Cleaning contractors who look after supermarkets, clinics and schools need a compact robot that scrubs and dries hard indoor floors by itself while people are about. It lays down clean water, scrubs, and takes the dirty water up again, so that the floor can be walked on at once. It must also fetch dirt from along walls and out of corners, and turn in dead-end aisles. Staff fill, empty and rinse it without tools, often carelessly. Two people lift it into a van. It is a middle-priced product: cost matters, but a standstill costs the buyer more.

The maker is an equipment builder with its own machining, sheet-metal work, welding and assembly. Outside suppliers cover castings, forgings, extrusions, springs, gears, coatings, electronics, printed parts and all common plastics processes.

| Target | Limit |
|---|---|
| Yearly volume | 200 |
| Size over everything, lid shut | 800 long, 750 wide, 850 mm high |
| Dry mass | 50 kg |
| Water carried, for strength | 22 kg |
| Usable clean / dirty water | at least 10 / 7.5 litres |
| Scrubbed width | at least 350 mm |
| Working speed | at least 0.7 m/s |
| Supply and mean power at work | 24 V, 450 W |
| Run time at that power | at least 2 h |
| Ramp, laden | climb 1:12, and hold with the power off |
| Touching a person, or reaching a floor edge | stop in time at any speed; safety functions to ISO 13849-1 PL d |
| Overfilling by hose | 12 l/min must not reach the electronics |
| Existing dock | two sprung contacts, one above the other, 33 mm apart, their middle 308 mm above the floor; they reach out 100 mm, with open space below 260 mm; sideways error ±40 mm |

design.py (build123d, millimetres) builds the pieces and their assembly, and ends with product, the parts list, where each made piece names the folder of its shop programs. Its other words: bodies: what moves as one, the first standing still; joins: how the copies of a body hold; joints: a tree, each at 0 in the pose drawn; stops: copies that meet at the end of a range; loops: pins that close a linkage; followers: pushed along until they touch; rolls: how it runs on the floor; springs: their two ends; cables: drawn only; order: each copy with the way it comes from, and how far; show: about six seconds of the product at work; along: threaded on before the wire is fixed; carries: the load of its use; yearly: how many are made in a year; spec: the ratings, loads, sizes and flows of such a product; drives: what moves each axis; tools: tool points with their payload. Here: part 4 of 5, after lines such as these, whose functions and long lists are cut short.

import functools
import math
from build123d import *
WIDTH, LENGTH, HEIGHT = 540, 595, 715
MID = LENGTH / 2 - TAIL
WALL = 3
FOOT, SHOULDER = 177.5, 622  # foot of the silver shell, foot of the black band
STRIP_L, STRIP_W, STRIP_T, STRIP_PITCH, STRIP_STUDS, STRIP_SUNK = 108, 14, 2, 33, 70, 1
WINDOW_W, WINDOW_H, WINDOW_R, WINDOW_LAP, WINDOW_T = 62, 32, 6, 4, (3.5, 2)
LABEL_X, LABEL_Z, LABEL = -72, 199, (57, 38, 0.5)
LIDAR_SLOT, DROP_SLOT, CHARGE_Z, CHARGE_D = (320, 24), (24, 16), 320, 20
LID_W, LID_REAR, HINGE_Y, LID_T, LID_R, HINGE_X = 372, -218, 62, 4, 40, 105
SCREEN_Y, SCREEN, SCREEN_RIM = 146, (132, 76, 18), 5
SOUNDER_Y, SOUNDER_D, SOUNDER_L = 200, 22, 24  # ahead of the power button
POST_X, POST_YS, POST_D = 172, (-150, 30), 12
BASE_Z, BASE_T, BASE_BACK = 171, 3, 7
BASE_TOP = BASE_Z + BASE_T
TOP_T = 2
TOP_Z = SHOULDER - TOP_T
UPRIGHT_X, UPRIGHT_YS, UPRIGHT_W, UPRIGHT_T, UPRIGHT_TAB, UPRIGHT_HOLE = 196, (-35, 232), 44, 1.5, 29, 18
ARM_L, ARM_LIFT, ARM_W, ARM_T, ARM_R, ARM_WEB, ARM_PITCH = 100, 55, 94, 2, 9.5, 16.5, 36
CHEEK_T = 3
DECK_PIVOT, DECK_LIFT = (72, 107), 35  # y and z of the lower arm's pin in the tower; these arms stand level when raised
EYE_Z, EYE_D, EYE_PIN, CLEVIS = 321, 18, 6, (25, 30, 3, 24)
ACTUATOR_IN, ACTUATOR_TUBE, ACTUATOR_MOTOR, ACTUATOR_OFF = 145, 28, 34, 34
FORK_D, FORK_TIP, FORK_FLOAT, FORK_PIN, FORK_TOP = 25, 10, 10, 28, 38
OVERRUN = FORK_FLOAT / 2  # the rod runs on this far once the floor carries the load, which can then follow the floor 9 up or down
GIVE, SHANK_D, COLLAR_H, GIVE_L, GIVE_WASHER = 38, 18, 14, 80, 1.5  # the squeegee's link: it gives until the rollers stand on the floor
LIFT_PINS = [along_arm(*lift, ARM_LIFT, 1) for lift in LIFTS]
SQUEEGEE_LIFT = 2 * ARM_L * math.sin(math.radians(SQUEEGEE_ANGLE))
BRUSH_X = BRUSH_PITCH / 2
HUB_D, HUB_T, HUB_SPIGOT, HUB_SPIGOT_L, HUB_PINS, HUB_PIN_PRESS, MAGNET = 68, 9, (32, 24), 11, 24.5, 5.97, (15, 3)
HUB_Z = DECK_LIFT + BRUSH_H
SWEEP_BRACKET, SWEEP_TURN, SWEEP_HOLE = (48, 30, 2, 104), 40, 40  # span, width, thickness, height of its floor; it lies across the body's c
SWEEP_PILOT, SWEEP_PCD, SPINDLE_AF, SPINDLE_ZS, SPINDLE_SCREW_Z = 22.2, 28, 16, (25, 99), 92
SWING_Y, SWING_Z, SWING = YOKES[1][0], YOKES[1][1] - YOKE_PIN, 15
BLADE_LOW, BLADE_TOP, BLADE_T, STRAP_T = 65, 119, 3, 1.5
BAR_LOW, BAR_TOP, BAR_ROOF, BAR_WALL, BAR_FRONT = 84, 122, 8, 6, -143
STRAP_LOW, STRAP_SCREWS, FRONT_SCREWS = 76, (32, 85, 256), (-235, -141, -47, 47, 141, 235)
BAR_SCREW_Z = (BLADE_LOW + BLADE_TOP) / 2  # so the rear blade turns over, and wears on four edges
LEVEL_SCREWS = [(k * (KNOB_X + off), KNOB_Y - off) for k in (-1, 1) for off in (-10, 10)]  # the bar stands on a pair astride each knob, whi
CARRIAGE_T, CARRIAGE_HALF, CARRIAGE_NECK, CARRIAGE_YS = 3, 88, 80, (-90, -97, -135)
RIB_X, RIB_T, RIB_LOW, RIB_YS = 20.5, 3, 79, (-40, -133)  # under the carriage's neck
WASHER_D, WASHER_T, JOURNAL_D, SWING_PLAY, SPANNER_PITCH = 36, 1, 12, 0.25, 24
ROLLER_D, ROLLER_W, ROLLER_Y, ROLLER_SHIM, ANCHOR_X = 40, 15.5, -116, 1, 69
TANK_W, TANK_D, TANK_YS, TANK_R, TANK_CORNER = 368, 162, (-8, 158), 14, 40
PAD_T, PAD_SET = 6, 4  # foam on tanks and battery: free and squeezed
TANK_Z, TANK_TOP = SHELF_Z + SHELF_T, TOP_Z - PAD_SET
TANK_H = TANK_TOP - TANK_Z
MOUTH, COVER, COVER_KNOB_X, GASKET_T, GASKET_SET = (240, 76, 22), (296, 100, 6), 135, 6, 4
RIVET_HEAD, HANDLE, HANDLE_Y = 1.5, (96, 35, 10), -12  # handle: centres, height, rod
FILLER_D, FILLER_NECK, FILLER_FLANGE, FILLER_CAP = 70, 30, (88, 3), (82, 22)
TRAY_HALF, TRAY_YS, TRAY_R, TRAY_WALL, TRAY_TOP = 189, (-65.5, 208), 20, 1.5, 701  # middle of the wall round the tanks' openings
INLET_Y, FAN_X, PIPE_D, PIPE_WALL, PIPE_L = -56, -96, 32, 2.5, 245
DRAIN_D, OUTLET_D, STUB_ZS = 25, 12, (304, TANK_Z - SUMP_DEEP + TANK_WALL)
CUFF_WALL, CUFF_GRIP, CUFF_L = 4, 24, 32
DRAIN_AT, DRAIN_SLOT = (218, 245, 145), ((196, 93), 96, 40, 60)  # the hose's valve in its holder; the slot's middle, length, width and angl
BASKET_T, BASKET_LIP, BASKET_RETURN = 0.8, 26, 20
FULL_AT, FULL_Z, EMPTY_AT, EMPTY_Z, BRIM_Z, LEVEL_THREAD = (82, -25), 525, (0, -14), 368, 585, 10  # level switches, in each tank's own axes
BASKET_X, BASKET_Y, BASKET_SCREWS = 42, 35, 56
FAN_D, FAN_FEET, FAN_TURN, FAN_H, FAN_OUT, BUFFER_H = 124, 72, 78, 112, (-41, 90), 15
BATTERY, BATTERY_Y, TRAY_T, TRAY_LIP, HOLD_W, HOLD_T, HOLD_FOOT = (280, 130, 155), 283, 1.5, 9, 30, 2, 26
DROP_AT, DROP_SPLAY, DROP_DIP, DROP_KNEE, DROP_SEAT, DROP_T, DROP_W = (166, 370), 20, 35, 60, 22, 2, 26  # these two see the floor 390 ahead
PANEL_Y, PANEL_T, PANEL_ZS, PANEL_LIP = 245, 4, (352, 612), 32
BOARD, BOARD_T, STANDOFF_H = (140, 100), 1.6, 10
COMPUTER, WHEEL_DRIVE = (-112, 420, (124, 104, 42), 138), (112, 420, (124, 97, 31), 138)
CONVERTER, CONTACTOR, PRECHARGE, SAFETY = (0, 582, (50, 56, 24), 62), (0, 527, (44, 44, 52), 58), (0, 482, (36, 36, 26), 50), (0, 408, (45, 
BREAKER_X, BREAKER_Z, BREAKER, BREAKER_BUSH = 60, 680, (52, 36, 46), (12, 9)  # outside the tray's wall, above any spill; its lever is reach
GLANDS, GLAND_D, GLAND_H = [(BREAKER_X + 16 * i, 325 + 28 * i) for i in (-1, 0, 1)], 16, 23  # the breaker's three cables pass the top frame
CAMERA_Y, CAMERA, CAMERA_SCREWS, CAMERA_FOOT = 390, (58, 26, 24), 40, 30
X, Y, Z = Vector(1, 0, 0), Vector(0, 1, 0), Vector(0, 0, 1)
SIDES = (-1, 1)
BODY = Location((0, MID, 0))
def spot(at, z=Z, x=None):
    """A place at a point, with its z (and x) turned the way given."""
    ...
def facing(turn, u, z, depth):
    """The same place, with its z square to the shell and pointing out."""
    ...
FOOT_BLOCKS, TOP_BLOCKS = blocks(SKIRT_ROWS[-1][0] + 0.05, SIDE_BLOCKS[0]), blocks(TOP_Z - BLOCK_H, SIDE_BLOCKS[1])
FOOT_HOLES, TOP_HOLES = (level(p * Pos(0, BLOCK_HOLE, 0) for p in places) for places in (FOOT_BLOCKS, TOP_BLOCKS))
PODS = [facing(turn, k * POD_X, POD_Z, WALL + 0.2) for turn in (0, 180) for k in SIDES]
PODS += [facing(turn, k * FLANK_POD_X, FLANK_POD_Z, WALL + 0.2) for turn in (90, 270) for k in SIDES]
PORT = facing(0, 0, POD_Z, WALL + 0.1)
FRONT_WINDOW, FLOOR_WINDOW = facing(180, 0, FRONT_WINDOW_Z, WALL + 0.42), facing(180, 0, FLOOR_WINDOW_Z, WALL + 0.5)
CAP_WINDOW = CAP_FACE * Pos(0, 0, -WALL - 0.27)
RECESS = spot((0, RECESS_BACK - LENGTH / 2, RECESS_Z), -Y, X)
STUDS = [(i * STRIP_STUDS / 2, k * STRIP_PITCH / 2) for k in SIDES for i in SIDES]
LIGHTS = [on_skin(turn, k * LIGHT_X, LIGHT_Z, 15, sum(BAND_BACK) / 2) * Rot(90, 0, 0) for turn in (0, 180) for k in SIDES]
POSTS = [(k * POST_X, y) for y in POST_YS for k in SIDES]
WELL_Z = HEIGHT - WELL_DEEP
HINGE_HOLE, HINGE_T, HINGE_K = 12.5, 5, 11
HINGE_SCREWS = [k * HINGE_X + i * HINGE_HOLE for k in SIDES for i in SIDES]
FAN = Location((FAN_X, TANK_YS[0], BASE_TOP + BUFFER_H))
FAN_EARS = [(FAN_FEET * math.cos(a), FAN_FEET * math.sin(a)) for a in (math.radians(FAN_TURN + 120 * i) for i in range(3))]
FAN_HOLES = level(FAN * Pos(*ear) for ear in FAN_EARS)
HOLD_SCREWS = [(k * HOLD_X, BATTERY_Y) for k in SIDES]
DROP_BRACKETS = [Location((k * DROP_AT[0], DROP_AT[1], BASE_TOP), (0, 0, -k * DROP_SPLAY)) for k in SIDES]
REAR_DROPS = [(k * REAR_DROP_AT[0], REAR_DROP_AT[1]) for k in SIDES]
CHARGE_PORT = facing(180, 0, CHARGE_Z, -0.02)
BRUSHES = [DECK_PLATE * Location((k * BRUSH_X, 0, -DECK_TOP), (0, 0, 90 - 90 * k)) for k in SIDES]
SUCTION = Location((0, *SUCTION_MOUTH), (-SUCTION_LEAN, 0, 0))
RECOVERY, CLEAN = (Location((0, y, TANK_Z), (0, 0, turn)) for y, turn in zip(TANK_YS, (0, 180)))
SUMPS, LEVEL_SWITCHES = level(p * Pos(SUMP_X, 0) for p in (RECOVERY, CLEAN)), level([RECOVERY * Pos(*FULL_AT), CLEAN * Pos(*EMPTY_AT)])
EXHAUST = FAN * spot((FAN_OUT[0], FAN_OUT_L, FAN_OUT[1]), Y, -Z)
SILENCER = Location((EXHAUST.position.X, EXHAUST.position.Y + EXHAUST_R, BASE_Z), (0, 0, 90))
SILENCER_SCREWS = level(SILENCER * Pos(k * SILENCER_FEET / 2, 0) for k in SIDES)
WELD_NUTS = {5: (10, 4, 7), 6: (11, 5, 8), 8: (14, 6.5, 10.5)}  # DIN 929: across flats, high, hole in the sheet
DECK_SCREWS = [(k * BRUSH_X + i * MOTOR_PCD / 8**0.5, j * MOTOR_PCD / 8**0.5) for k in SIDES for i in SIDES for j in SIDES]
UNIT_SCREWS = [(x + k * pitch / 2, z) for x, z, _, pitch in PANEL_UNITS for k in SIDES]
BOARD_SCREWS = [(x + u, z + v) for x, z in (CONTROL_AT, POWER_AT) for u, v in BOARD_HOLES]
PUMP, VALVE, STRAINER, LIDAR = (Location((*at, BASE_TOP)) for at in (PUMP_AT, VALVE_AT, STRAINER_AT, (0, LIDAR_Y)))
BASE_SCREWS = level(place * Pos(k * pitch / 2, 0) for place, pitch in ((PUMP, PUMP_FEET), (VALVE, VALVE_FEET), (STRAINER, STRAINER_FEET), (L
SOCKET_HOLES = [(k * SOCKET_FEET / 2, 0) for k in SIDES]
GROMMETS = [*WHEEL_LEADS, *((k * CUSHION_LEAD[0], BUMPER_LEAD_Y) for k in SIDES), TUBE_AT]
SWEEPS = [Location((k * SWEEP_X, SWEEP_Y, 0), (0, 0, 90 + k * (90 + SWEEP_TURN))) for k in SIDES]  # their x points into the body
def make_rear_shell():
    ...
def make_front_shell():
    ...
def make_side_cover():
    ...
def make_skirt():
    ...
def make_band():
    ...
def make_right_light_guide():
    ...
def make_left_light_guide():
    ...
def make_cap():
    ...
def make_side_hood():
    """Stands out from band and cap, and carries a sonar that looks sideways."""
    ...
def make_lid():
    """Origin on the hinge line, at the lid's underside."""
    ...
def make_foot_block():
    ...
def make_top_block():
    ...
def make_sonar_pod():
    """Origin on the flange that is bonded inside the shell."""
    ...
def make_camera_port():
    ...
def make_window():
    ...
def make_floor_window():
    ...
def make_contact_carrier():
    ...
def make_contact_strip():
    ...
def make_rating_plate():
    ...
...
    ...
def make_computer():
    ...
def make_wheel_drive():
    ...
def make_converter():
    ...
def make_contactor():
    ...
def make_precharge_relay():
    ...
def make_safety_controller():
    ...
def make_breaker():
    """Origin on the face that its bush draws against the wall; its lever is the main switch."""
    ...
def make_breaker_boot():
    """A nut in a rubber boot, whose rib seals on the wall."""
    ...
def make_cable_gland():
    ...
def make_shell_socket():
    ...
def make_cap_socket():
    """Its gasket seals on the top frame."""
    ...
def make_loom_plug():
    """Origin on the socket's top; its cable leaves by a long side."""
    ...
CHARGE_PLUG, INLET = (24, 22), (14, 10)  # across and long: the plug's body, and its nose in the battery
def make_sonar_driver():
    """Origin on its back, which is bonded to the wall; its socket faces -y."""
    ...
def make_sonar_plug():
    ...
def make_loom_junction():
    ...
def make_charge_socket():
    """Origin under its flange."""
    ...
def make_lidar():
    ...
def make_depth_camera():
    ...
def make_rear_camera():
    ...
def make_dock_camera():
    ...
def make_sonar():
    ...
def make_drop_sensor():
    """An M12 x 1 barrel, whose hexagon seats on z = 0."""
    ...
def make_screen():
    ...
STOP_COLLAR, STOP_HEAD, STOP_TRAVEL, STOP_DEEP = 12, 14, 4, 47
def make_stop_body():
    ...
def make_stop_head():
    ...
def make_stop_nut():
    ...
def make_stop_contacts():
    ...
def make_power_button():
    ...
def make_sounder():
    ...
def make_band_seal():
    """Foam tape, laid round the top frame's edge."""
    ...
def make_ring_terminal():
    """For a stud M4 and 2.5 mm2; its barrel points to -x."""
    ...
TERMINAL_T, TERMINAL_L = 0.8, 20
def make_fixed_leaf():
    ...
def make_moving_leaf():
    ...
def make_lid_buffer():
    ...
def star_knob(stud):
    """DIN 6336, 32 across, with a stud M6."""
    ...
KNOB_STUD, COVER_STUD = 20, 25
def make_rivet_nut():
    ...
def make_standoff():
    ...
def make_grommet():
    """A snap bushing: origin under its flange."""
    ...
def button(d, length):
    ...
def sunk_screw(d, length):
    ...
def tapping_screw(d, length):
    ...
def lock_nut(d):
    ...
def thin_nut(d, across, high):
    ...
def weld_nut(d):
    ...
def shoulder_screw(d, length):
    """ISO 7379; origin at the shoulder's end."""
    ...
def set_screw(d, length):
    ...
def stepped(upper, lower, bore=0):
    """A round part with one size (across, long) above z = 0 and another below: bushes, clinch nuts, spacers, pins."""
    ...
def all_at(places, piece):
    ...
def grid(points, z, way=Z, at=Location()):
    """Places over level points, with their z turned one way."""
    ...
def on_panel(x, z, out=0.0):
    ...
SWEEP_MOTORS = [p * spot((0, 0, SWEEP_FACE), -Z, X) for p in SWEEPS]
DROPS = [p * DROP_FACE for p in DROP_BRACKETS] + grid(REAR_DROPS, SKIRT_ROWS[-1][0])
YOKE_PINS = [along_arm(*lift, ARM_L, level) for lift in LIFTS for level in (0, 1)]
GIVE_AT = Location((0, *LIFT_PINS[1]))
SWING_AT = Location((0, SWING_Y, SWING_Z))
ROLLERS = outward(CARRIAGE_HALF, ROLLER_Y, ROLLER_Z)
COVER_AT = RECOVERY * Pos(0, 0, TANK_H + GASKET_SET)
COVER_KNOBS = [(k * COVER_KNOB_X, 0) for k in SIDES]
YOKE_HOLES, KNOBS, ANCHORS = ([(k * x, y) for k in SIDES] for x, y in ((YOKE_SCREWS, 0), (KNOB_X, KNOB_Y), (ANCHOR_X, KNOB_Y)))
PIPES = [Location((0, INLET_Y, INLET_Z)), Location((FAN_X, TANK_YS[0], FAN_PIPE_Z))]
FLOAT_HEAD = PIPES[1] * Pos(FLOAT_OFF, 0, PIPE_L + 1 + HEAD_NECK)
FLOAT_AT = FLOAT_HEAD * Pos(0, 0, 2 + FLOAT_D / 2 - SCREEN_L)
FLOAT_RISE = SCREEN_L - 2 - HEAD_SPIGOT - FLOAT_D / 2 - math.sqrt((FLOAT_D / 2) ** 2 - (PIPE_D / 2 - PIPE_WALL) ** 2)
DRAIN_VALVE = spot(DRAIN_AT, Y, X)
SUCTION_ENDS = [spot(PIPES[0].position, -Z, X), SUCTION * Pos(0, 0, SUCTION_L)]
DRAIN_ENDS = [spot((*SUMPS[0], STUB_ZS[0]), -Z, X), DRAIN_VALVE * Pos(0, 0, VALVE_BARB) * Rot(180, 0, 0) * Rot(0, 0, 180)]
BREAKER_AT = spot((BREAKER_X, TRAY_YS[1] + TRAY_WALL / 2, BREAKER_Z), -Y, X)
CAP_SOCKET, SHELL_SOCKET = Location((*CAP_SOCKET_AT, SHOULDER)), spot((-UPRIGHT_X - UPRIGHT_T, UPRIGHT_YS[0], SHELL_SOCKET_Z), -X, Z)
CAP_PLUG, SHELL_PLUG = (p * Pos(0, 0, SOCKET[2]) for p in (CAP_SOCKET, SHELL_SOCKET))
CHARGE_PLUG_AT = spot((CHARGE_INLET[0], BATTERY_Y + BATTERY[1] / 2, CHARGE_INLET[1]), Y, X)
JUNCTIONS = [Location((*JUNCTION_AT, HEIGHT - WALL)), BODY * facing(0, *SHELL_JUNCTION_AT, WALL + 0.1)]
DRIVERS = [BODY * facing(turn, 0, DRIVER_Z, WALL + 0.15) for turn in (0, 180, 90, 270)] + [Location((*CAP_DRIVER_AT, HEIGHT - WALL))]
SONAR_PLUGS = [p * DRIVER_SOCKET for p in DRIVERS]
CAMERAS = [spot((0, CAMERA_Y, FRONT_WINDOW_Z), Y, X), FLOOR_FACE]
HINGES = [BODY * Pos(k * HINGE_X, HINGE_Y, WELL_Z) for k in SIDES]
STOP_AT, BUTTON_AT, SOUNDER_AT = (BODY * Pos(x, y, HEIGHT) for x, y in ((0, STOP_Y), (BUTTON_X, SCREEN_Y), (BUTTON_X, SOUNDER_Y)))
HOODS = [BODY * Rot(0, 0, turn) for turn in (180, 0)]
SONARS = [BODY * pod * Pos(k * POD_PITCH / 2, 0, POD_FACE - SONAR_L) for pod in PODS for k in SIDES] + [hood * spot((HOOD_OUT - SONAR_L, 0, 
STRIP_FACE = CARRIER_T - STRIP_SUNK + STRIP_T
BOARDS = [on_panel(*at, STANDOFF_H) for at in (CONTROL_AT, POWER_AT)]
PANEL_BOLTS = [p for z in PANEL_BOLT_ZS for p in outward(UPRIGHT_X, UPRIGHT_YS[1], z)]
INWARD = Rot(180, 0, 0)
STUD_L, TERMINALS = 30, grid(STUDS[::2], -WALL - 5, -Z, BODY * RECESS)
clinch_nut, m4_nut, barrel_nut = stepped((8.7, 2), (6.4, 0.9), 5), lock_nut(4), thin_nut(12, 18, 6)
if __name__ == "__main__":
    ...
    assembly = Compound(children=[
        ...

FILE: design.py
        *all_at([p * Pos(0, k * HUB_PINS, HUB_Z + HUB_T - 16) for p in BRUSHES for k in SIDES], stepped((6, 16), None)),  # Drive pin
        *all_at([p * Pos(k * HUB_PINS, 0, HUB_Z) for p in BRUSHES for k in SIDES], stepped(MAGNET, None)),  # Brush magnet
        *all_at([p * Pos(0, 0, HUB_Z) for p in BRUSHES], make_brush_back()),  # Brush back
        *all_at([p * Pos(0, 0, HUB_Z) for p in BRUSHES], make_brush_bristles()),  # Brush bristles
        *all_at(SWEEP_MOTORS, make_side_gearbox()),  # Side gearbox
        *all_at(SWEEP_MOTORS, make_side_motor()),  # Side motor
        *all_at(SWEEP_MOTORS, make_side_shaft()),  # Side shaft
        *all_at([q for p in SWEEPS for q in grid(SWEEP_HOLES, SWEEP_BRACKET[3], -Z, p)], button(3, 8)),  # Side motor screw
        *all_at([p * Location((0, 0, SPINDLE_ZS[0]), (0, 0, -90)) for p in SWEEPS], make_side_brush_spindle()),  # Side brush spindle
        *all_at([p * spot((3 + 5, 0, SPINDLE_SCREW_Z), X) for p in SWEEPS], set_screw(4, 5)),  # Spindle set screw
        *all_at([p * Pos(0, 0, SPINDLE_ZS[0]) for p in SWEEPS], make_side_brush()),  # Side brush
        *all_at([p * spot((0, 0, SPINDLE_ZS[0] - 4), -Z) for p in SWEEPS], button(5, 12)),  # Side brush screw
        # Squeegee
        Location((0, SWING_Y, 0)) * make_squeegee_carriage(),  # Squeegee carriage-1
        *all_at([Location((k * RIB_X, SWING_Y, 0)) for k in SIDES], make_carriage_rib()),  # Carriage rib
        SWING_AT * make_swing_pin(),  # Swing pin-1
        SWING_AT * Pos(0, 0, CHEEK_T) * lock_nut(8),  # Swing nut-1
        *all_at([Location((0, SWING_Y, z)) for z in (CARRIAGE_Z - WASHER_T, SWING_Z - WASHER_T)], make_thrust_washer()),  # Thrust washer
        *all_at(grid(YOKE_HOLES, 0, -Z, SWING_AT), shoulder_screw(STOP_D, 16)),  # Stop pin
        *all_at(grid(YOKE_HOLES, CHEEK_T, Z, SWING_AT), lock_nut(5)),  # Stop pin nut
        *all_at(grid(ANCHORS, CARRIAGE_TOP - CARRIAGE_T, -Z), shoulder_screw(STOP_D, 30)),  # Anchor pin
        *all_at(grid(ANCHORS, CARRIAGE_TOP), lock_nut(5)),  # Anchor nut
        *all_at(grid(KNOBS, CARRIAGE_TOP - CARRIAGE_T, -Z), weld_nut(6)),  # Knob nut
        *all_at([spot(a, b - a) for a, b in CENTRING_SPRINGS], make_centring_spring()),  # Centring spring
        *all_at(ROLLERS, stepped((12, ROLLER_SHIM), None, 6.1)),  # Roller shim
        *all_at([p * Pos(0, 0, ROLLER_SHIM + 0.25) for p in ROLLERS], make_squeegee_roller()),  # Squeegee roller
        *all_at([p * Pos(0, 0, ROLLER_SHIM) for p in ROLLERS], shoulder_screw(8, 16)),  # Roller axle
        *all_at([p * Pos(0, 0, -CARRIAGE_T) * INWARD for p in ROLLERS], lock_nut(6)),  # Roller nut
        Location() * make_squeegee_bar(),  # Squeegee bar-1
        SUCTION * make_suction_spigot(),  # Suction spigot-1
        *all_at(grid(LEVEL_SCREWS, BAR_TOP), set_screw(6, BAR_ROOF)),  # Levelling screw
        Location() * make_rear_blade(),  # Rear blade-1
        Location() * make_rear_strap(),  # Rear strap-1
        Location() * make_front_blade(),  # Front blade-1
        Location() * make_front_strap(),  # Front strap-1
        *all_at([on_seat(k * x, BLADE_T + STRAP_T) for x in STRAP_SCREWS for k in SIDES], button(4, 10)),  # Rear strap screw
        *all_at([spot((x, BAR_FRONT + BLADE_T + STRAP_T, BAR_SCREW_Z), Y) for x in FRONT_SCREWS], button(4, 10)),  # Front strap screw
        *all_at(grid(KNOBS, BAR_TOP), star_knob(KNOB_STUD)),  # Star knob
        # Tanks, fan and water
        RECOVERY * make_recovery_tank(),  # Recovery tank-1
        CLEAN * make_clean_tank(),  # Clean tank-1
        *all_at([RECOVERY * p for p in STRUTS], make_tank_strut()),  # Tank strut
        *all_at(PIPES, make_standpipe()),  # Standpipe
        Location((*SUMPS[0], STUB_ZS[0])) * make_drain_stub(),  # Drain stub-1
        Location((*SUMPS[1], STUB_ZS[0])) * make_outlet_stub(),  # Outlet stub-1
        PIPES[0] * Location((0, 0, PIPE_L), (0, 0, 60)) * make_inlet_elbow(),  # Inlet elbow-1
        FLOAT_HEAD * make_float_head(),  # Float head-1
        FLOAT_HEAD * make_fan_screen(),  # Fan screen-1
        FLOAT_AT * make_float_ball(),  # Float ball-1
        Location((*LEVEL_SWITCHES[0], LEVEL_SEATS[0])) * make_full_switch(),  # Full switch-1
        Location((*LEVEL_SWITCHES[1], LEVEL_SEATS[1])) * make_empty_switch(),  # Empty switch-1
        *all_at(grid(LEVEL_SWITCHES, TANK_Z, -Z), thin_nut(LEVEL_THREAD, 16, 5)),  # Level switch nut
        *all_at(SUCTION_ENDS, hose_cuff(PIPE_D)),  # Suction cuff
        *all_at([p * Pos(0, 0, -CUFF_GRIP / 2) for p in SUCTION_ENDS], hose_clip(PIPE_D)),  # Suction clip
        *all_at(DRAIN_ENDS, hose_cuff(DRAIN_D)),  # Drain cuff
        *all_at([p * Pos(0, 0, -CUFF_GRIP / 2) for p in DRAIN_ENDS], hose_clip(DRAIN_D)),  # Drain clip
        *all_at(grid(COVER_KNOBS, TANK_H, Z, RECOVERY), make_rivet_nut()),  # Rivet nut
        COVER_AT * make_tank_cover(),  # Tank cover-1
        COVER_AT * make_tank_gasket(),  # Tank gasket-1
        *all_at(grid(COVER_KNOBS, 0, -Z, COVER_AT), stepped((13, GASKET_SET - RIVET_HEAD), None, 6.4)),  # Cover spacer
        *all_at(grid(COVER_KNOBS, COVER[2], Z, COVER_AT), star_knob(COVER_STUD)),  # Cover knob
        COVER_AT * Pos(BASKET_X, BASKET_Y) * make_debris_basket(),  # Debris basket-1
        *all_at(grid(BASKET_HOLES, COVER[2], -Z, COVER_AT), stepped((4, 15), None)),  # Basket stud
        *all_at(grid(BASKET_HOLES, -BASKET_T, -Z, COVER_AT), m4_nut),  # Basket nut
        COVER_AT * Pos(0, HANDLE_Y, COVER[2]) * make_cover_handle(),  # Cover handle-1
        *all_at(grid(HANDLE_HOLES, 0, -Z, COVER_AT), button(4, 12)),  # Handle screw
        CLEAN * Pos(0, 0, TANK_H) * make_filler_neck(),  # Filler neck-1
        CLEAN * Pos(0, 0, TANK_H + FILLER_NECK) * make_filler_cap(),  # Filler cap-1
        Location((0, TANK_YS[0], TOP_Z)) * make_hatch_seal(),  # Hatch seal-1
        Location((0, TANK_YS[1], TOP_Z)) * make_filler_seal(),  # Filler seal-1
        DRAIN_VALVE * make_drain_valve(),  # Drain valve-1
        Location(DRAIN_AT) * make_hose_holder(),  # Hose holder-1
        spot((*DRAIN_AT[:2], BASE_Z - HOLDER_T), -Z) * button(4, 8),  # Holder screw-1
        Location((*SUMPS[1], STUB_ZS[0])) * make_outlet_fitting(),  # Outlet fitting-1
        STRAINER * make_strainer(),  # Strainer-1
        VALVE * make_water_valve(),  # Water valve-1
        PUMP * make_water_pump(),  # Water pump-1
        *all_at(grid(FAN_HOLES, BASE_TOP), make_fan_mount()),  # Fan mount
        FAN * make_suction_fan(),  # Suction fan-1
        *all_at(grid(FAN_EARS, 4, Z, FAN), button(4, 8)),  # Fan screw
        *all_at([FAN * Pos(0, 0, FAN_H + 1), PIPES[1] * Pos(0, 0, PIPE_L - 14.5)], make_fan_sleeve()),  # Fan sleeve
        EXHAUST * make_exhaust_elbow(),  # Exhaust elbow-1
        SILENCER * make_silencer(),  # Silencer-1
        *all_at(grid(SILENCER_SCREWS, BASE_Z - 3, -Z), button(3, 8)),  # Silencer screw
        # Electrics
        Location((0, BATTERY_Y, BASE_TOP)) * make_battery_tray(),  # Battery tray-1
        Location((0, BATTERY_Y, BASE_TOP + TRAY_T)) * make_battery(),  # Battery-1
        Location((0, BATTERY_Y, BASE_TOP + TRAY_T)) * make_battery_hold_down(),  # Battery hold-down-1
        Location((0, BATTERY_Y, BASE_TOP + TRAY_T + BATTERY[2] + PAD_SET)) * make_battery_pad(),  # Battery pad-1
        *all_at(grid(HOLD_SCREWS, BASE_TOP + TRAY_T + HOLD_T), button(5, 12)),  # Battery screw
        *all_at(grid(HOLD_SCREWS, BASE_Z, -Z), weld_nut(5)),  # Battery nut
        LIDAR * make_lidar(),  # Lidar-1
        *all_at(grid(GROMMETS, BASE_TOP), make_grommet()),  # Grommet
        *all_at(grid(BASE_SCREWS, BASE_TOP + 3), button(3, 8)),  # Foot screw
        *all_at(DROP_BRACKETS, make_drop_bracket()),  # Drop bracket
        *all_at(DROPS, make_drop_sensor()),  # Drop sensor
        *all_at([p * Pos(0, 0, -DROP_T) * INWARD for p in DROPS[:2]] + grid(REAR_DROPS, BASE_Z, -Z), barrel_nut),  # Sensor nut
        Location((0, PANEL_Y, 0)) * make_electronics_panel(),  # Electronics panel-1
        *all_at([p * Pos(0, 0, -PANEL_T) * INWARD for p in PANEL_BOLTS], clinch_nut),  # Panel nut
        *all_at([p * Pos(0, 0, UPRIGHT_T) for p in PANEL_BOLTS], button(5, 10)),  # Panel screw
        on_panel(*COMPUTER[:2]) * make_computer(),  # Computer-1
        on_panel(*WHEEL_DRIVE[:2]) * make_wheel_drive(),  # Wheel drive-1
        on_panel(*CONVERTER[:2]) * make_converter(),  # Converter-1
        on_panel(*CONTACTOR[:2]) * make_contactor(),  # Contactor-1
        on_panel(*PRECHARGE[:2]) * make_precharge_relay(),  # Precharge relay-1
        on_panel(*SAFETY[:2]) * make_safety_controller(),  # Safety controller-1
        BREAKER_AT * make_breaker(),  # Main breaker-1
        BREAKER_AT * Pos(0, 0, TRAY_WALL) * make_breaker_boot(),  # Breaker boot-1
        *all_at(grid(GLANDS, SHOULDER), make_cable_gland()),  # Cable gland
        *all_at(grid(GLANDS, TOP_Z, -Z), thin_nut(GLAND_D, 22, 5)),  # Gland nut
        CAP_SOCKET * make_cap_socket(),  # Cap socket-1
        CAP_PLUG * make_loom_plug(),  # Cap plug-1
        SHELL_SOCKET * make_shell_socket(),  # Shell socket-1
        SHELL_PLUG * make_loom_plug(),  # Shell plug-1
        *all_at(grid(SOCKET_HOLES, 3, Z, CAP_SOCKET) + grid(SOCKET_HOLES, 3, Z, SHELL_SOCKET), button(4, 12)),  # Socket screw
        *all_at(grid(SOCKET_HOLES, -TOP_T, -Z, CAP_SOCKET) + grid(SOCKET_HOLES, -UPRIGHT_T, -Z, SHELL_SOCKET), m4_nut),  # Socket nut
        *all_at(JUNCTIONS, make_loom_junction()),  # Loom junction
        CHARGE_PLUG_AT * stepped(CHARGE_PLUG, INLET),  # Charge plug-1
        *all_at([on_panel(x, z, 3) for x, z in UNIT_SCREWS], button(4, 8)),  # Unit screw
        *all_at([on_panel(x, z) for x, z in BOARD_SCREWS], make_standoff()),  # Standoff
        BOARDS[0] * make_control_board(),  # Control board-1
        BOARDS[1] * make_motor_board(),  # Motor board-1
        *all_at([on_panel(x, z, STANDOFF_H + BOARD_T) for x, z in BOARD_SCREWS], button(3, 6)),  # Board screw
        Location((0, CAMERA_Y, TOP_Z)) * make_camera_bracket(),  # Camera bracket-1
        *all_at(grid(CAMERA_FEET, SHOULDER), button(4, 12)),  # Bracket screw
        *all_at(grid(CAMERA_FEET, TOP_Z - 2, -Z), m4_nut),  # Bracket nut
        *all_at(CAMERAS, make_depth_camera()),  # Depth camera
        *all_at([p * spot((k * CAMERA_SCREWS / 2, 0, -2), -Z) for p in CAMERAS for k in SIDES], button(3, 6)),  # Camera screw
        # Skin
        BODY * make_skirt(),  # Skirt-1
        BODY * make_rear_shell(),  # Rear shell-1
        BODY * make_front_shell(),  # Front shell-1
        *all_at(HOODS, make_side_cover()),  # Side cover
        *all_at([BODY * p for p in FOOT_BLOCKS], make_foot_block()),  # Foot block
        *all_at([BODY * p for p in TOP_BLOCKS], make_top_block()),  # Top block
        *all_at(grid(FOOT_HOLES, BASE_Z, -Z, BODY), tapping_screw(4.2, 19)),  # Foot block screw
        *all_at(grid(TOP_HOLES, SHOULDER, Z, BODY), tapping_screw(4.2, 16)),  # Top block screw
        *all_at([BODY * p for p in PODS], make_sonar_pod()),  # Sonar pod
        *all_at(SONARS, make_sonar()),  # Sonar
        *all_at(DRIVERS, make_sonar_driver()),  # Sonar driver
        *all_at(SONAR_PLUGS, make_sonar_plug()),  # Sonar plug
        BODY * PORT * make_camera_port(),  # Camera port-1
        BODY * PORT * Pos(0, 0, WALL + 0.5) * make_dock_camera(),  # Dock camera-1
        *all_at([BODY * CAP_WINDOW, BODY * FRONT_WINDOW], make_window()),  # Window
        BODY * FLOOR_WINDOW * make_floor_window(),  # Floor window-1
        BODY * CAP_WINDOW * Pos(0, 0, -WINDOW_T[1]) * make_rear_camera(),  # Rear camera-1
        BODY * RECESS * make_contact_carrier(),  # Contact carrier-1
        *all_at([BODY * RECESS * Pos(0, k * STRIP_PITCH / 2, STRIP_FACE - STRIP_T) for k in SIDES], make_contact_strip()),  # Contact strip
        *all_at(grid(STUDS, STRIP_FACE, -Z, BODY * RECESS), stepped((4, STUD_L), None)),  # Contact stud
        *all_at(grid(STUDS, -WALL, -Z, BODY * RECESS), m4_nut),  # Contact nut
        *all_at(TERMINALS, make_ring_terminal()),  # Ring terminal
        *all_at([p * Pos(0, 0, TERMINAL_T) for p in TERMINALS], m4_nut),  # Terminal nut
        BODY * facing(0, LABEL_X, LABEL_Z, -0.01) * make_rating_plate(),  # Rating plate-1
        BODY * CHARGE_PORT * make_charge_socket(),  # Charge socket-1
        BODY * CHARGE_PORT * Pos(0, 0, -WALL - 0.1) * INWARD * thin_nut(CHARGE_D, 24, 4),  # Charge socket nut-1
        BODY * make_band(),  # Band-1
        BODY * Pos(0, 0, SHOULDER) * make_band_seal(),  # Band seal-1
        *all_at(HOODS[::-1], make_left_light_guide()),  # Left light guide
        *all_at(HOODS[::-1], make_right_light_guide()),  # Right light guide
        *all_at([BODY * p * Pos(0, 0, -BOARD_T) for p in LIGHTS], make_light_board()),  # Light board
        *all_at([q for p in LIGHTS for q in grid(LIGHT_HOLES, -BOARD_T, -Z, BODY * p)], tapping_screw(2.9, 9.5)),  # Light screw
        BODY * make_cap(),  # Cap-1
        *all_at(HOODS, make_side_hood()),  # Side hood
        *all_at(grid(POSTS, SHOULDER, Z, BODY), make_cap_post()),  # Cap post
        *all_at(grid(POSTS, TOP_Z, -Z, BODY) + grid(POSTS, WELL_Z, Z, BODY), button(4, 10)),  # Post screw
        *all_at(HINGES, make_fixed_leaf()),  # Hinge fixed leaf
        *all_at(HINGES, make_moving_leaf()),  # Hinge moving leaf
        *all_at(grid([(x, HINGE_Y + HINGE_HOLE) for x in HINGE_SCREWS], WELL_Z + HINGE_T, Z, BODY), sunk_screw(4, 16)),  # Hinge screw
        *all_at(grid([(x, HINGE_Y + HINGE_HOLE) for x in HINGE_SCREWS], WELL_Z - WALL, -Z, BODY), m4_nut),  # Hinge nut
        BODY * Pos(0, HINGE_Y, WELL_Z + HINGE_T) * make_lid(),  # Lid-1
        *all_at(grid([(x, HINGE_Y - HINGE_HOLE) for x in HINGE_SCREWS], WELL_Z + HINGE_T + LID_T, Z, BODY), button(4, 8)),  # Lid screw
        *all_at(grid([(k * POST_X, LID_REAR + 45) for k in SIDES], WELL_Z, Z, BODY), make_lid_buffer()),  # Lid buffer
        BODY * Pos(0, SCREEN_Y, HEIGHT) * make_screen(),  # Screen-1
        STOP_AT * make_stop_body(),  # Stop button body-1
        STOP_AT * make_stop_head(),  # Stop button head-1
        STOP_AT * Pos(0, 0, -WALL) * make_stop_nut(),  # Stop button nut-1
        STOP_AT * make_stop_contacts(),  # Stop button contacts-1
        BUTTON_AT * make_power_button(),  # Power button-1
        BUTTON_AT * Pos(0, 0, -WALL) * INWARD * thin_nut(19, 22, 3),  # Power button nut-1
        SOUNDER_AT * make_sounder(),  # Sounder-1
        SOUNDER_AT * Pos(0, 0, -WALL) * INWARD * thin_nut(SOUNDER_D, 26, 4),  # Sounder nut-1
    ])


# ================================================================ The product
def named(piece, *numbers):
    return [f"{piece}-{n}" for n in numbers]


def first(piece, count):
    return named(piece, *range(1, count + 1))


def pairs(these, those, how):
    """Joins of several copies to one, or shared evenly among several."""
    return [[a, those[i * len(those) // len(these)], how] for i, a in enumerate(these)]


def put(copies, way=None, travel=30, **more):
    step = {"put": [copies] if isinstance(copies, str) else copies, **more}
    return {**step, "from": [round(v, 4) for v in way], "travel": travel} if way else step


def each(copies, places, travel=30, way=1):
    """One step a copy, each along the z of its place."""
    return [put(c, p.z_axis.direction * way, travel) for c, p in zip(copies, places)]


def group(name, steps, way=None, travel=30, **more):
    return [{"group": name, "steps": steps}, put("@" + name, way, travel, **more)]

def thread(male, d, pitch, start, end):
    return {"male": male, "d": d, "pitch": pitch, "from": list(start), "to": list(end)}


def tapped(d, pitch, points, z0, z1):
    return [thread(False, d, pitch, (x, y, z0), (x, y, z1)) for x, y in points]


def unit(name, material, finish, grams, **more):
    return {"bought": name, "material": material, "finish": finish, "grams": grams, **more}


def hinge(name, on, moves, at, axis, **more):
    return {"name": name, "type": "hinge", "on": on, "moves": moves, "at": list(at), "axis": list(axis), **more}


def slide(name, on, moves, at, axis, travel, **more):
    return {"name": name, "type": "slide", "on": on, "moves": moves, "at": list(at), "axis": list(axis), "range": list(travel), **more}


SILVER, DARK, BLACK, COAT = "#c9ced6 paint", "#38373d plastic", "#131316 plastic", "dark grey paint"
STEEL, STAINLESS, SHEET, BAR, ACETAL = "mild steel S235", "stainless steel 304", "aluminium 5052-H32", "aluminium 6061-T6", "acetal (POM)"
MADE = {
    "Base plate": (STEEL, COAT), "Wheel hanger": (STEEL, COAT), "Castor bridge": (STEEL, COAT), "Side brush bracket": (STEEL, COAT),
    "Axle clamp": (BAR, "aluminium"), "Upright": (STEEL, COAT), "Shelf": (SHEET, "aluminium"), "Actuator clevis": ("aluminium 6063-T6", "aluminium"),
    "Top frame": (SHEET, "black paint"), "Camera bracket": (STEEL, "zinc steel"), "Electronics panel": (SHEET, "aluminium"),
    "Battery tray": (SHEET, "aluminium"), "Battery hold-down": (SHEET, "aluminium"), "Battery pad": ("foam", "black rubber"),
    "Bumper": (SHEET, "black paint"), "Bumper stay": (STEEL, COAT), "Drop bracket": (STEEL, COAT), "Tray wall": (SHEET, "black paint"), "Overflow stub": (BAR, "black paint"),
    "Link tower": (STAINLESS, "stainless steel"), "Lift arm": (STAINLESS, "stainless steel"), "Yoke": (STAINLESS, "stainless steel"),
    "Pivot pin": ("stainless steel 303", "stainless steel"), "Lift pin": ("stainless steel 303", "stainless steel"), "Eye pin": ("stainless steel 303", "stainless steel"),
    "Spring pin": ("stainless steel 303", "stainless steel"), "Brush spring": (STAINLESS, "stainless steel"),
    "Give link": (BAR, "aluminium"), "Give collar": (ACETAL, "white plastic"), "Give spring": (STAINLESS, "stainless steel"), "Carriage rib": (STAINLESS, "stainless steel"),
    "Float link": (ACETAL, "white plastic"), "Brush deck": (SHEET, "aluminium"), "Deck shroud": ("ABS", DARK), "Brush hub": (BAR, "aluminium"), "Side brush spindle": (BAR, "aluminium"),
    "Squeegee carriage": (STAINLESS, "stainless steel"), "Swing pin": ("phosphor bronze", "bronze"), "Thrust washer": (ACETAL, "white plastic"),
    "Centring spring": (STAINLESS, "stainless steel"), "Squeegee roller": (ACETAL, "grey plastic"),
    "Squeegee bar": ("aluminium A356", "#403e44 paint"), "Suction spigot": (BAR, "#403e44 paint"),
    "Rear blade": ("rubber NR", "#0b7f8c rubber"), "Front blade": ("rubber NR", "#0b7f8c rubber"),
    "Rear strap": (SHEET, "#403e44 paint"), "Front strap": (SHEET, "aluminium"),
    "Recovery tank": ("HDPE", "grey plastic"), "Clean tank": ("HDPE", "white plastic"), "Standpipe": ("HDPE", "grey plastic"), "Drain stub": ("HDPE", "grey plastic"), "Outlet stub": ("HDPE", "white plastic"),
    "Float head": ("PA12", "white plastic"), "Tank cover": (SHEET, "aluminium"), "Tank gasket": ("foam", "black rubber"), "Hatch seal": ("foam", "black rubber"), "Filler seal": ("foam", "black rubber"),
    "Debris basket": (STAINLESS, "stainless steel"), "Tank strut": ("HDPE", "grey plastic"),
    "Control board": ("FR4", "green plastic"), "Motor board": ("FR4", "green plastic"), "Light board": ("FR4", "white plastic"),
    "Skirt": ("ABS", DARK), "Rear shell": ("ABS", SILVER), "Front shell": ("ABS", SILVER), "Side cover": ("ABS", SILVER), "Cap": ("ABS", SILVER), "Side hood": ("ABS", SILVER),
    "Band": ("PC", BLACK), "Left light guide": ("resin", "#35c8ff plastic"), "Right light guide": ("resin", "#35c8ff plastic"), "Lid": ("ABS", "#4b5560 plastic"),
    "Foot block": ("ABS", DARK), "Top block": ("ABS", DARK), "Cap post": (BAR, "aluminium"),
    "Sonar pod": ("ABS", "#4a4e5c plastic"), "Camera port": ("ABS", DARK), "Window": ("acrylic", "#1d2029 plastic"), "Floor window": ("acrylic", "#1d2029 plastic"),
    "Contact carrier": ("PC-ABS V0", SILVER), "Contact strip": ("brass C260", "blackened steel"), "Rating plate": ("PET", "#b4b0b8 plastic"),
}
# A screw that has no lock nut goes in with medium thread-locker, but for those in plastics and the knobs.
STANDARD = {
    "ISO4762 M6x50": ["Axle screw"], "ISO4762 M8x16": ["Castor bolt"], "ISO7040 M8": ["Swing nut"], "ISO7040 M6": ["Roller nut"],
    "ISO7040 M5": ["Stop pin nut", "Anchor nut", "Bumper nut"], "ISO4035 M12x1": ["Sensor nut"], "ISO4035 M10": ["Level switch nut"],
    "ISO10511 M4": ["Basket nut", "Contact nut", "Terminal nut", "Hinge nut", "Shroud nut", "Socket nut", "Bracket nut"],
    "ISO7380 M5x10": ["Shelf screw", "Top frame screw", "Panel screw", "Deck screw"], "ISO7380 M5x12": ["Brush motor screw", "Hub screw", "Side brush screw", "Battery screw", "Tower screw", "Give screw"],
    "ISO7380 M4x8": ["Fan screw", "Unit screw", "Lid screw", "Holder screw"], "ISO7380 M4x10": ["Rear strap screw", "Front strap screw", "Post screw"],
    "ISO7380 M4x12": ["Shroud screw", "Socket screw", "Bracket screw", "Handle screw"], "ISO7380 M3x8": ["Side motor screw", "Foot screw", "Silencer screw"], "ISO7380 M3x6": ["Board screw", "Camera screw"],
    "ISO10642 M4x16": ["Hinge screw"], "ISO4026 M6x8": ["Levelling screw"], "ISO4026 M4x5": ["Spindle set screw"], "ISO2338 6x16": ["Drive pin"], "ISO2338 5x12": ["Axle dowel"], "MAGNET 15x3": ["Brush magnet"],
    "TAPPING 4.2x19": ["Foot block screw"], "TAPPING 4.2x16": ["Top block screw"], "TAPPING 2.9x9.5": ["Light screw"],
    "CLINCH M5": ["Upright nut", "Shelf nut", "Panel nut"], "STUD M5x15": ["Bumper stud"], "STUD M4x30": ["Contact stud"], "STUD M4x15": ["Basket stud"], "DIN6799 6": ["Pin clip"], "DIN6799 5": ["Eye clip"],
}
HUB_MOTOR = "brushless hub motor 165 mm, 24 V 160 W, 8 N m, 200 rpm, 1400-line encoder, sealed bearings, spring-applied brake 5 N m 24 V 10 W with hand release"
CASTOR = "swivel castor, top plate 77 x 67, 75 x 25 polyurethane, 75 kg"
BRUSH_MOTOR = "planetary gear motor 63 mm, 24 V 90 W, 20:1, 180 rpm, 4 N m, sealed keyed shaft, Hall speed sensor"
SIDE_DRIVE = "planetary gear motor 36 mm, 24 V, 110 rpm, 1.5 N m"
ACTUATOR = "electric linear actuator 24 V, 300 N, 10 mm/s, stroke 50, self-locking, sealed, with adjustable end switches"
DISC_BRUSH, FILLER = "disc scrubbing brush 200 mm, nylon bristles, with water gutter", "weld-in filler neck 70 mm with ribbed, vented screw cap"
STOP, HINGE = "low emergency stop button for a 22 mm hole, head 30 across and 31 high, twist release, 2 NC", "torque hinge 40 x 40, 1.2 N m, for M4"
POWER_BUTTON, CHARGE_SOCKET, CAP_CONNECTOR = "flush push button 19 mm, 24 V, IP65", "sealed charge socket M20 with flap, 3 pins, 15 A", "sealed, keyed, latching panel connector with gasket, IP67, 16 pins and two shielded pairs"
SHELL_CONNECTOR, SONAR_DRIVER = "keyed, latching connector, two 15 A contacts, 5 pins and a shielded pair", "potted four-channel ultrasonic driver 12 V, with burst transformers, echo amplifier, LIN bus and latching plug"
SOUNDER, GLAND = "panel sounder 22 mm, 12 V 30 mA, 85 dB, IP65", "nylon cable gland M16 x 1.5 for cables of 5 to 7 mm, IP68, with sealing ring and locknut"
MAIN_BREAKER = "sealed DC toggle circuit breaker 40 A, main switch and fuse, with bush M12 and sealing boot, IP67"


def shoulder(d, length):
    m, pitch, neck, reach = {6: (5, 0.8, 2.4, 9.5), 8: (6, 1, 2.6, 11)}[d]
    return unit(f"shoulder screw {d} x {length}, M{m}, ISO 7379, stainless", "stainless steel", "stainless steel", round(0.0062 * d * d * (length + 18), 1), threads=[thread(True, m, pitch, (0, 0, 0), (0, 0, -reach))])


def welded(d, pitch, material="stainless steel", finish="stainless steel"):
    return unit(f"hexagon weld nut M{d}, DIN 929, {material}", material, finish, d - 3, threads=tapped(d, pitch, [(0, 0)], WELD_NUTS[d][1], -0.7))


def knob(stud, grams):
    return unit(f"star knob 32, M6x{stud} stud, DIN 6336", "pa6 and stainless steel", "black plastic", grams, threads=[thread(True, 6, 1, (0, 0, 0), (0, 0, -stud))])


BOUGHT = {
    "Hub motor stator": unit(HUB_MOTOR, "steel and copper", "steel", 1450), "Hub motor bearing": unit(HUB_MOTOR, "bearing steel", "steel", 40),
    "Hub motor rotor": unit(HUB_MOTOR, "aluminium and steel", "aluminium", 1050), "Tyre": unit(HUB_MOTOR, "polyurethane", "#6a6868 plastic", 340),
    "Wheel brake": unit(HUB_MOTOR, "steel and copper", "black paint", 540), "Brake disc": unit(HUB_MOTOR, "steel with linings", "steel", 90),
    "Castor plate": unit(CASTOR, "zinc steel", "zinc steel", 153), "Castor fork": unit(CASTOR, "zinc steel", "zinc steel", 194), "Castor wheel": unit(CASTOR, "polyurethane", "grey plastic", 87),
    "Roller axle": shoulder(8, 16), "Stop pin": shoulder(STOP_D, 16), "Anchor pin": shoulder(STOP_D, 30), "Roller shim": unit("shim ring 6 x 12 x 1, stainless, DIN 988", "stainless steel", "stainless steel", 0.7),
    "Battery nut": welded(5, 0.8, "mild steel", COAT), "Axle nut": welded(6, 1, "mild steel", COAT), "Castor nut": welded(8, 1.25, "mild steel", COAT), "Tower nut": welded(5, 0.8), "Knob nut": welded(6, 1),
    "Bumper cushion": unit("pressure-sensitive safety bumper, ISO 13856-3, 64 high, 48 deep, trips at 50 N, 30 mm overtravel, two zones with 8k2 end resistors", "polyurethane foam", "black rubber", 420),
    "Arm bush": unit("flanged plain bush 8 x 10 x 5.5, flange 15, plastic", "filled pa6 with solid lubricant", "dark grey plastic", 0.37),
    "Actuator case": unit(ACTUATOR, "aluminium and zinc", "aluminium", 440), "Actuator rod": unit(ACTUATOR, "stainless steel", "chrome", 90),
    "Water nozzle": unit("elbow hose barb fitting G1/8 with a 1.5 mm jet, hose 6 mm, brass", "brass", "brass", 18, threads=[thread(True, 9.728, 0.907, (0, 0, 0), (0, 0, -7))]),
    "Water tee": unit("hose barb tee for 6 mm, on a blind stud G1/8, brass", "brass", "brass", 25, threads=[thread(True, 9.728, 0.907, (0, 0, 0), (0, 0, -7))]),
    "Nozzle nut": unit("back nut G1/8, brass", "brass", "brass", 3, threads=tapped(9.728, 0.907, [(0, 0)], 0, 4)),
    "Brush motor": unit(BRUSH_MOTOR, "steel and aluminium", "black paint", 1500, threads=tapped(5, 0.8, [(x + BRUSH_X, y) for x, y in DECK_SCREWS[:4]], 0, 12)),
    "Brush shaft": unit(BRUSH_MOTOR, "stainless steel", "steel", 38, threads=tapped(5, 0.8, [(0, 0)], SHAFT_END, SHAFT_END + 13)),
    "Give washer": unit("mudguard washer 5.3 x 25 x 1.5, stainless", "stainless steel", "stainless steel", 5.5),
    "Hub key": unit("parallel key DIN6885 A 4 x 4 x 16, stainless", "stainless steel", "stainless steel", 1.9), "Hub washer": unit("large washer ISO7093 M5, 15 x 1, stainless", "stainless steel", "stainless steel", 1.2),
    "Side gearbox": unit(SIDE_DRIVE, "steel and zinc", "steel", 181.7, threads=tapped(3, 0.5, SWEEP_HOLES, 0, -SIDE_DEEP)),
    "Side motor": unit(SIDE_DRIVE, "zinc steel", "grey zinc steel", 215), "Side shaft": unit(SIDE_DRIVE, "steel C45", "steel", 11),
    "Brush back": unit(DISC_BRUSH, "PP with a steel ring", "black plastic", 250), "Brush bristles": unit(DISC_BRUSH, "nylon", "#c8c8c0 plastic", 110),
    "Side brush": unit("side brush 216 mm, nylon bristles, hexagon socket 16", "PP and nylon", "black plastic", 50),
    "Star knob": knob(KNOB_STUD, 17), "Cover knob": knob(COVER_STUD, 18), "Cover spacer": unit("spacer 6.4 x 13 x 2.5, nylon", "nylon", "white plastic", 0.3),
    "Rivet nut": unit("closed-end blind rivet nut M6, sealing head, sheet 3-5.5, stainless", "stainless steel", "stainless steel", 7, threads=tapped(6, 1, [(0, 0)], RIVET_HEAD, -18)),
    "Inlet elbow": unit("socket fusion pipe elbow 32 mm, 90 degrees", "HDPE", "grey plastic", 22),
    "Fan screen": unit("snap-on float cage with mesh screen 50 x 72", "PP", "white plastic", 16), "Float ball": unit("hollow float ball 40 mm, half the weight of water", "PP", "orange plastic", 17),
    "Full switch": unit("reed float switch M10, stem 195, with seal, 1 NC, 12 V", "PP", "white plastic", 26, threads=[thread(True, LEVEL_THREAD, 1.5, (0, 0, 0), (0, 0, -LEVEL_STUD))]),
    "Empty switch": unit("reed float switch M10, stem 256, two floats, with seal, 1 NO each, 12 V", "PP", "white plastic", 36, threads=[thread(True, LEVEL_THREAD, 1.5, (0, 0, 0), (0, 0, -LEVEL_STUD))]),
    "Filler neck": unit(FILLER, "HDPE", "white plastic", 34, threads=[thread(True, FILLER_D, 4, (0, 0, FILLER_NECK - 18), (0, 0, FILLER_NECK))]),
    "Filler cap": unit(FILLER, "HDPE", "blue plastic", 52, threads=tapped(FILLER_D, 4, [(0, 0)], 0, 4 - FILLER_CAP[1])),
    "Cover handle": unit("bow handle 96 x 35, M4, aluminium", "aluminium", "aluminium", 30, threads=tapped(4, 0.7, [(x, 0) for x, _ in HANDLE_HOLES], 0, 10)),
    "Suction cuff": unit("hose cuff 32 mm", "rubber EPDM", "black rubber", 17), "Suction clip": unit("worm-drive hose clip 32-50, DIN 3017, stainless", "stainless steel", "stainless steel", 18),
    "Drain cuff": unit("hose cuff 25 mm", "rubber EPDM", "black rubber", 14), "Drain clip": unit("worm-drive hose clip 25-40, DIN 3017, stainless", "stainless steel", "stainless steel", 16),
    "Drain valve": unit("hand ball valve DN 20 with a 25 mm hose tail", "PP", "blue plastic", 62), "Hose holder": unit("spring tool clip 32 mm, stainless", "stainless spring steel 301", "stainless steel", 11, flexible=True),
    "Outlet fitting": unit("push-fit reducer, 12 mm pipe to 6 mm barb", "acetal", "white plastic", 6),
    "Strainer": unit("bowl strainer 80 mesh, 6 mm barbs, shuts itself when its bowl is unscrewed", "PP", "white plastic", 60),
    "Water valve": unit("water solenoid valve 24 V 4 W, closed at rest, 6 mm barbs", "acetal and copper", "black plastic", 100),
    "Water pump": unit("diaphragm water pump 24 V 12 W, 1 l/min", "PP and steel", "black plastic", 260),
    "Suction fan": unit("brushless bypass suction fan 24 V 200 W, 8 kPa, with driver", "aluminium and steel", "#55585c paint", 1150),
    "Fan mount": unit("rubber buffer mount 15 x 15 M4, stud 10 mm and tapped hole", "rubber and steel", "black rubber", 8, threads=[thread(True, 4, 0.7, (0, 0, 0), (0, 0, -10)), *tapped(4, 0.7, [(0, 0)], BUFFER_H, BUFFER_H - 5)]),
    "Fan sleeve": unit("rubber pipe coupling 32 mm, stretch fit", "rubber EPDM", "black rubber", 15), "Exhaust elbow": unit("rubber elbow 36 mm, 90 degrees, stretch fit", "rubber EPDM", "black rubber", 52),
    "Silencer": unit("cased exhaust silencer 36 x 52 x 85, with flange", "PP with a foam lining", "black plastic", 48),
    "Battery": unit("lithium iron phosphate battery 25.6 V 40 Ah, sealed, with protection board, thermistor, CAN and two charge inputs behind ideal diodes", "cells in ABS", "#27405e plastic", 8600),
    "Grommet": unit("snap bushing for a 20 mm hole, 3 mm panel, nylon", "nylon", "black plastic", 1.1, flexible=True),
    "Lidar": unit("planar lidar 12 V 3 W, 25 m, Ethernet", "aluminium and PC", "black plastic", 190),
    "Drop sensor": unit("optical drop sensor M12, 12 V, set between 50 and 600 mm, on while it sees the floor, with test input", "brass", "chrome", 25, threads=[thread(True, 12, 1, (0, 0, 0), (0, 0, -24))]),
    "Computer": unit("fanless navigation computer 12 V 25 W, with Wi-Fi, inertial unit and CAN", "aluminium", "black paint", 520),
    "Wheel drive": unit("two-channel hub motor servo drive 24 V, 15 A each, 30 A peak, short-circuit braking, safe torque off input, encoder outputs, CAN", "aluminium", "#30343a paint", 400),
    "Converter": unit("DC-DC converter 24 V to 12 V 5 A, with input fuse and remote on input", "aluminium", "aluminium", 120), "Contactor": unit("DC contactor 80 A, coil 12 V 3 W", "PBT and copper", "black plastic", 190),
    "Safety controller": unit("two-channel safety controller 10-30 V 3 W, PL d, with inputs for stop button, two 8k2 bumper zones, four tested sensors and two encoders, and three force-guided NO contacts 6 A",
                              "pa6 and copper", "yellow plastic", 230),
    "Main breaker": unit(MAIN_BREAKER, "PBT and copper", "black plastic", 105, threads=[thread(True, BREAKER_BUSH[0], 1, (0, 0, 0), (0, 0, BREAKER_BUSH[1]))]),
    "Breaker boot": unit(MAIN_BREAKER, "brass in silicone", "black rubber", 5, threads=tapped(BREAKER_BUSH[0], 1, [(0, 0)], 0, BREAKER_BUSH[1] - 1)),
    "Cable gland": unit(GLAND, "pa6", "grey plastic", 6.4, threads=[thread(True, GLAND_D, 1.5, (0, 0, 0), (0, 0, -7))]), "Gland nut": unit(GLAND, "pa6", "grey plastic", 1.3, threads=tapped(GLAND_D, 1.5, [(0, 0)], 0, 5)),
    "Shell socket": unit(SHELL_CONNECTOR, "pa6 and copper", "grey plastic", 28), "Shell plug": unit(SHELL_CONNECTOR, "pa6 and copper", "black plastic", 26),
    "Charge plug": unit("keyed, latching angled plug, 3 pins, 15 A", "pa6 and copper", "black plastic", 16),
    "Precharge relay": unit("precharge relay 10 A with a 22 ohm resistor, coil 12 V 1 W", "PBT and copper", "black plastic", 55),
    "Cap socket": unit(CAP_CONNECTOR, "pa6 and copper", "grey plastic", 30), "Cap plug": unit(CAP_CONNECTOR, "pa6 and copper", "black plastic", 26), "Loom junction": unit("cable junction box 36 x 36 x 22", "ABS", "black plastic", 14),
    "Charge socket": unit(CHARGE_SOCKET, "pa6 and brass", "black plastic", 16, threads=[thread(True, CHARGE_D, 1, (0, 0, 0), (0, 0, -12))]),
    "Charge socket nut": unit(CHARGE_SOCKET, "pa6", "black plastic", 1, threads=tapped(CHARGE_D, 1, [(0, 0)], 0, 4)),
    "Ring terminal": unit("insulated ring terminal M4, 2.5 mm2", "tinned copper", "blue plastic", 1),
    "Standoff": unit("male-female hexagon standoff M3 x 10 + 6, 5.5 across flats, brass", "brass", "brass", 2.23, threads=[thread(True, 3, 0.5, (0, 0, -0.75), (0, 0, -6)), *tapped(3, 0.5, [(0, 0)], STANDOFF_H, STANDOFF_H - 6)]),
    "Depth camera": unit("depth camera, USB 5 V 2.5 W", "aluminium", "black paint", 55, threads=tapped(3, 0.5, [(k * CAMERA_SCREWS / 2, 0) for k in SIDES], 0, 6)),
    "Rear camera": unit("camera module, USB 5 V 1 W", "ABS", "black plastic", 14), "Dock camera": unit("barrel camera 14 mm, USB 5 V 1 W", "aluminium", "black paint", 9),
    "Sonar": unit("sealed ultrasonic transducer 16 x 9, 40 kHz, with screened lead", "aluminium", "#23252c paint", 4),
    "Sonar driver": unit(SONAR_DRIVER, "ABS and resin", "black plastic", 30), "Sonar plug": unit(SONAR_DRIVER, "pa6 and copper", "grey plastic", 3),
    "Band seal": unit("self-adhesive closed-cell EPDM foam tape 8 x 3, 1.9 m", "foam", "black rubber", 7),
    "Sounder": unit(SOUNDER, "pa6", "black plastic", 14, threads=[thread(True, SOUNDER_D, 1, (0, 0, 0), (0, 0, -12))]), "Sounder nut": unit(SOUNDER, "pa6", "black plastic", 1, threads=tapped(SOUNDER_D, 1, [(0, 0)], 0, 4)),
    "Hinge fixed leaf": unit(HINGE, "zinc die-cast", "black paint", 38), "Hinge moving leaf": unit(HINGE, "zinc die-cast", "black paint", 27, threads=tapped(4, 0.7, [(k * HINGE_HOLE, -HINGE_HOLE) for k in SIDES], HINGE_T, 0)),
    "Lid buffer": unit("self-adhesive rubber foot 10 x 5", "rubber", "black rubber", 0.5), "Screen": unit("touch screen 5 inch, 12 V 4 W, panel mount, sealed", "glass and ABS", "#1d2029 plastic", 190),
    "Stop button body": unit(STOP, "pa6", "black plastic", 14, threads=[thread(True, 22, 1.5, (0, 0, -14), (0, 0, -0.5))]), "Stop button head": unit(STOP, "pa6", "#b5202c plastic", 9),
    "Stop button nut": unit(STOP, "pa6", "grey plastic", 4, threads=tapped(22, 1.5, [(0, 0)], 0, -6)), "Stop button contacts": unit(STOP, "pa6", "grey plastic", 28),
    "Power button": unit(POWER_BUTTON, "stainless steel", "stainless steel", 22, threads=[thread(True, 19, 1, (0, 0, 0), (0, 0, -26))]),
    "Power button nut": unit(POWER_BUTTON, "brass", "chrome", 3, threads=tapped(19, 1, [(0, 0)], 0, 3)),
}
PIECES = {name: {"folder": name.lower().replace(" ", "_").replace("-", "_"), "material": material, "finish": finish} for name, (material, finish) in MADE.items()}
PIECES |= {name: {"bought": size, "material": "stainless steel A2"} for size, names in STANDARD.items() for name in names} | BOUGHT
PIECES["Brush magnet"]["material"] = "epoxy-coated neodymium"
PIECES["Rear strap screw"]["finish"] = PIECES["Lid screw"]["finish"] = PIECES["Contact stud"]["finish"] = "blackened steel"

HANDS = list(enumerate(zip(("left", "right"), SIDES), 1))
BODIES = {"frame": ["Base plate-1"], "lid": ["Lid-1", *first("Hinge moving leaf", 2), *first("Lid screw", 4)], "stop button": ["Stop button head-1"], "float": ["Float ball-1"],
          "deck": ["Yoke-1", "Brush deck-1", "Deck shroud-1", *first("Water nozzle", 2), "Water tee-1", *first("Nozzle nut", 3), *first("Deck screw", 2), *first("Shroud screw", 4), *first("Shroud nut", 4),
                   *first("Brush motor", 2), *first("Brush motor screw", 8), "Pivot pin-4", "Spring pin-2", *named("Pin clip", 4, 11, 12)],
          "squeegee head": ["Yoke-2", "Swing pin-1", "Swing nut-1", *first("Thrust washer", 2), *first("Stop pin", 2), *first("Stop pin nut", 2), *named("Pivot pin", 5, 6), *named("Pin clip", 5, 6)],
          "squeegee": ["Squeegee carriage-1", *first("Carriage rib", 2), "Squeegee bar-1", "Suction spigot-1", "Suction cuff-2", "Suction clip-2", "Rear blade-1", "Rear strap-1", "Front blade-1", "Front strap-1",
                       *first("Rear strap screw", 6), *first("Front strap screw", 6), *first("Levelling screw", 4),
                       *(copy for piece in ("Star knob", "Knob nut", "Anchor pin", "Anchor nut", "Roller axle", "Roller shim", "Roller nut") for copy in first(piece, 2))]}
# The robot keeps to 0.8 m/s only while the floor camera sees 1 m of clear floor, and stops from that in 370 mm on a wet one (1.1 m/s2, after 0.1 s).
# Near anything that lidar, cameras or sonars see, and backward, it creeps at 0.15 m/s: the brakes then stop it in 18 mm (after 50 ms), within the bumper's 30.
# Down a ramp it always creeps, at 0.1 m/s, and stops in 23 mm on a slope of 1:12.
# It turns on the spot only while the flanks' sonars are clear, with its nose at 0.15 m/s; it sounds and flashes its lights before it starts, turns or reverses.
# With full tanks a ramp of 1:12 asks 2.7 N m of each wheel's brake.
JOINTS, LOOPS, DRIVES = [], [], []
LINKS = [["Float link-1"], ["Give link-1", "Give washer-1", "Give screw-1"]]
DECK_STROKE, SQUEEGEE_STROKE = (round(lift * ARM_LIFT / ARM_L, 1) for lift in (DECK_LIFT, SQUEEGEE_LIFT))
for i, (lift, carried, stroke) in enumerate((("brush", "deck", DECK_STROKE), ("squeegee", "squeegee head", SQUEEGEE_STROKE))):
    lower, upper, case, rod, link = (f"{lift} {part}" for part in ("lower arm", "upper arm", "actuator", "rod", "link"))
    for n, arm in ((2 * i + 1, lower), (2 * i + 2, upper)):
        BODIES[arm] = [f"Lift arm-{n}", *named("Arm bush", *range(4 * n - 3, 4 * n + 1))]
        JOINTS.append(hinge(arm, "frame", arm, (0, *TOWER_PINS[n - 1]), X))
    BODIES[upper] += [f"Lift pin-{i + 1}", f"Pin clip-{i + 7}"]
    BODIES |= {case: named("Actuator case", i + 1), rod: [f"{piece}-{i + 1}" for piece in ("Actuator rod", "Eye pin", "Eye clip")], link: LINKS[i]}
    JOINTS += [hinge(f"{carried} pivot", upper, carried, (0, *YOKE_PINS[2 * i + 1]), X), hinge(f"{case} pivot", "frame", case, (0, LIFT_PINS[i][0], EYE_Z), X),
               slide(f"{lift} lift", case, rod, (0, LIFT_PINS[i][0], EYE_Z - ACTUATOR_IN), -Z, (0, stroke + OVERRUN)),  # its end switches are set to this range
               slide(f"{lift} float", rod, link, (0, LIFT_PINS[i][0], LIFT_PINS[i][1] + FORK_PIN), Z, (0, FORK_FLOAT))]
    LOOPS += [{"between": [lower, carried], "at": [0, *YOKE_PINS[2 * i]], "axis": list(X)}, {"between": [(link, "squeegee collar")[i], upper], "at": [0, *LIFT_PINS[i]], "axis": list(X)}]
    DRIVES.append({"joint": f"{lift} lift", "by": [f"Actuator case-{i + 1}", f"Actuator rod-{i + 1}"], "rated": 300, "peak": 400, "speed": 10, "brake": True})
BODIES["squeegee collar"] = ["Give collar-1"]
JOINTS += [slide("squeegee give", "squeegee link", "squeegee collar", GIVE_AT.position, -Z, (0, GIVE)),
           hinge("squeegee swing", "squeegee head", "squeegee", SWING_AT.position, Z, range=[-SWING, SWING], after={"squeegee lift": SQUEEGEE_STROKE}),  # the floor swings it; raised, its springs centre it
           hinge("lid", "frame", "lid", (0, MID + HINGE_Y, WELL_Z + HINGE_K / 2), -X, range=[0, 100], holds_by=["Hinge fixed leaf-1", "Hinge moving leaf-1"]),
           slide("stop button", "frame", "stop button", STOP_AT.position, -Z, (0, STOP_TRAVEL), holds_by=["Stop button body-1", "Stop button head-1"]),
           slide("float", "frame", "float", FLOAT_AT.position, Z, (0, FLOAT_RISE), holds_by="load")]
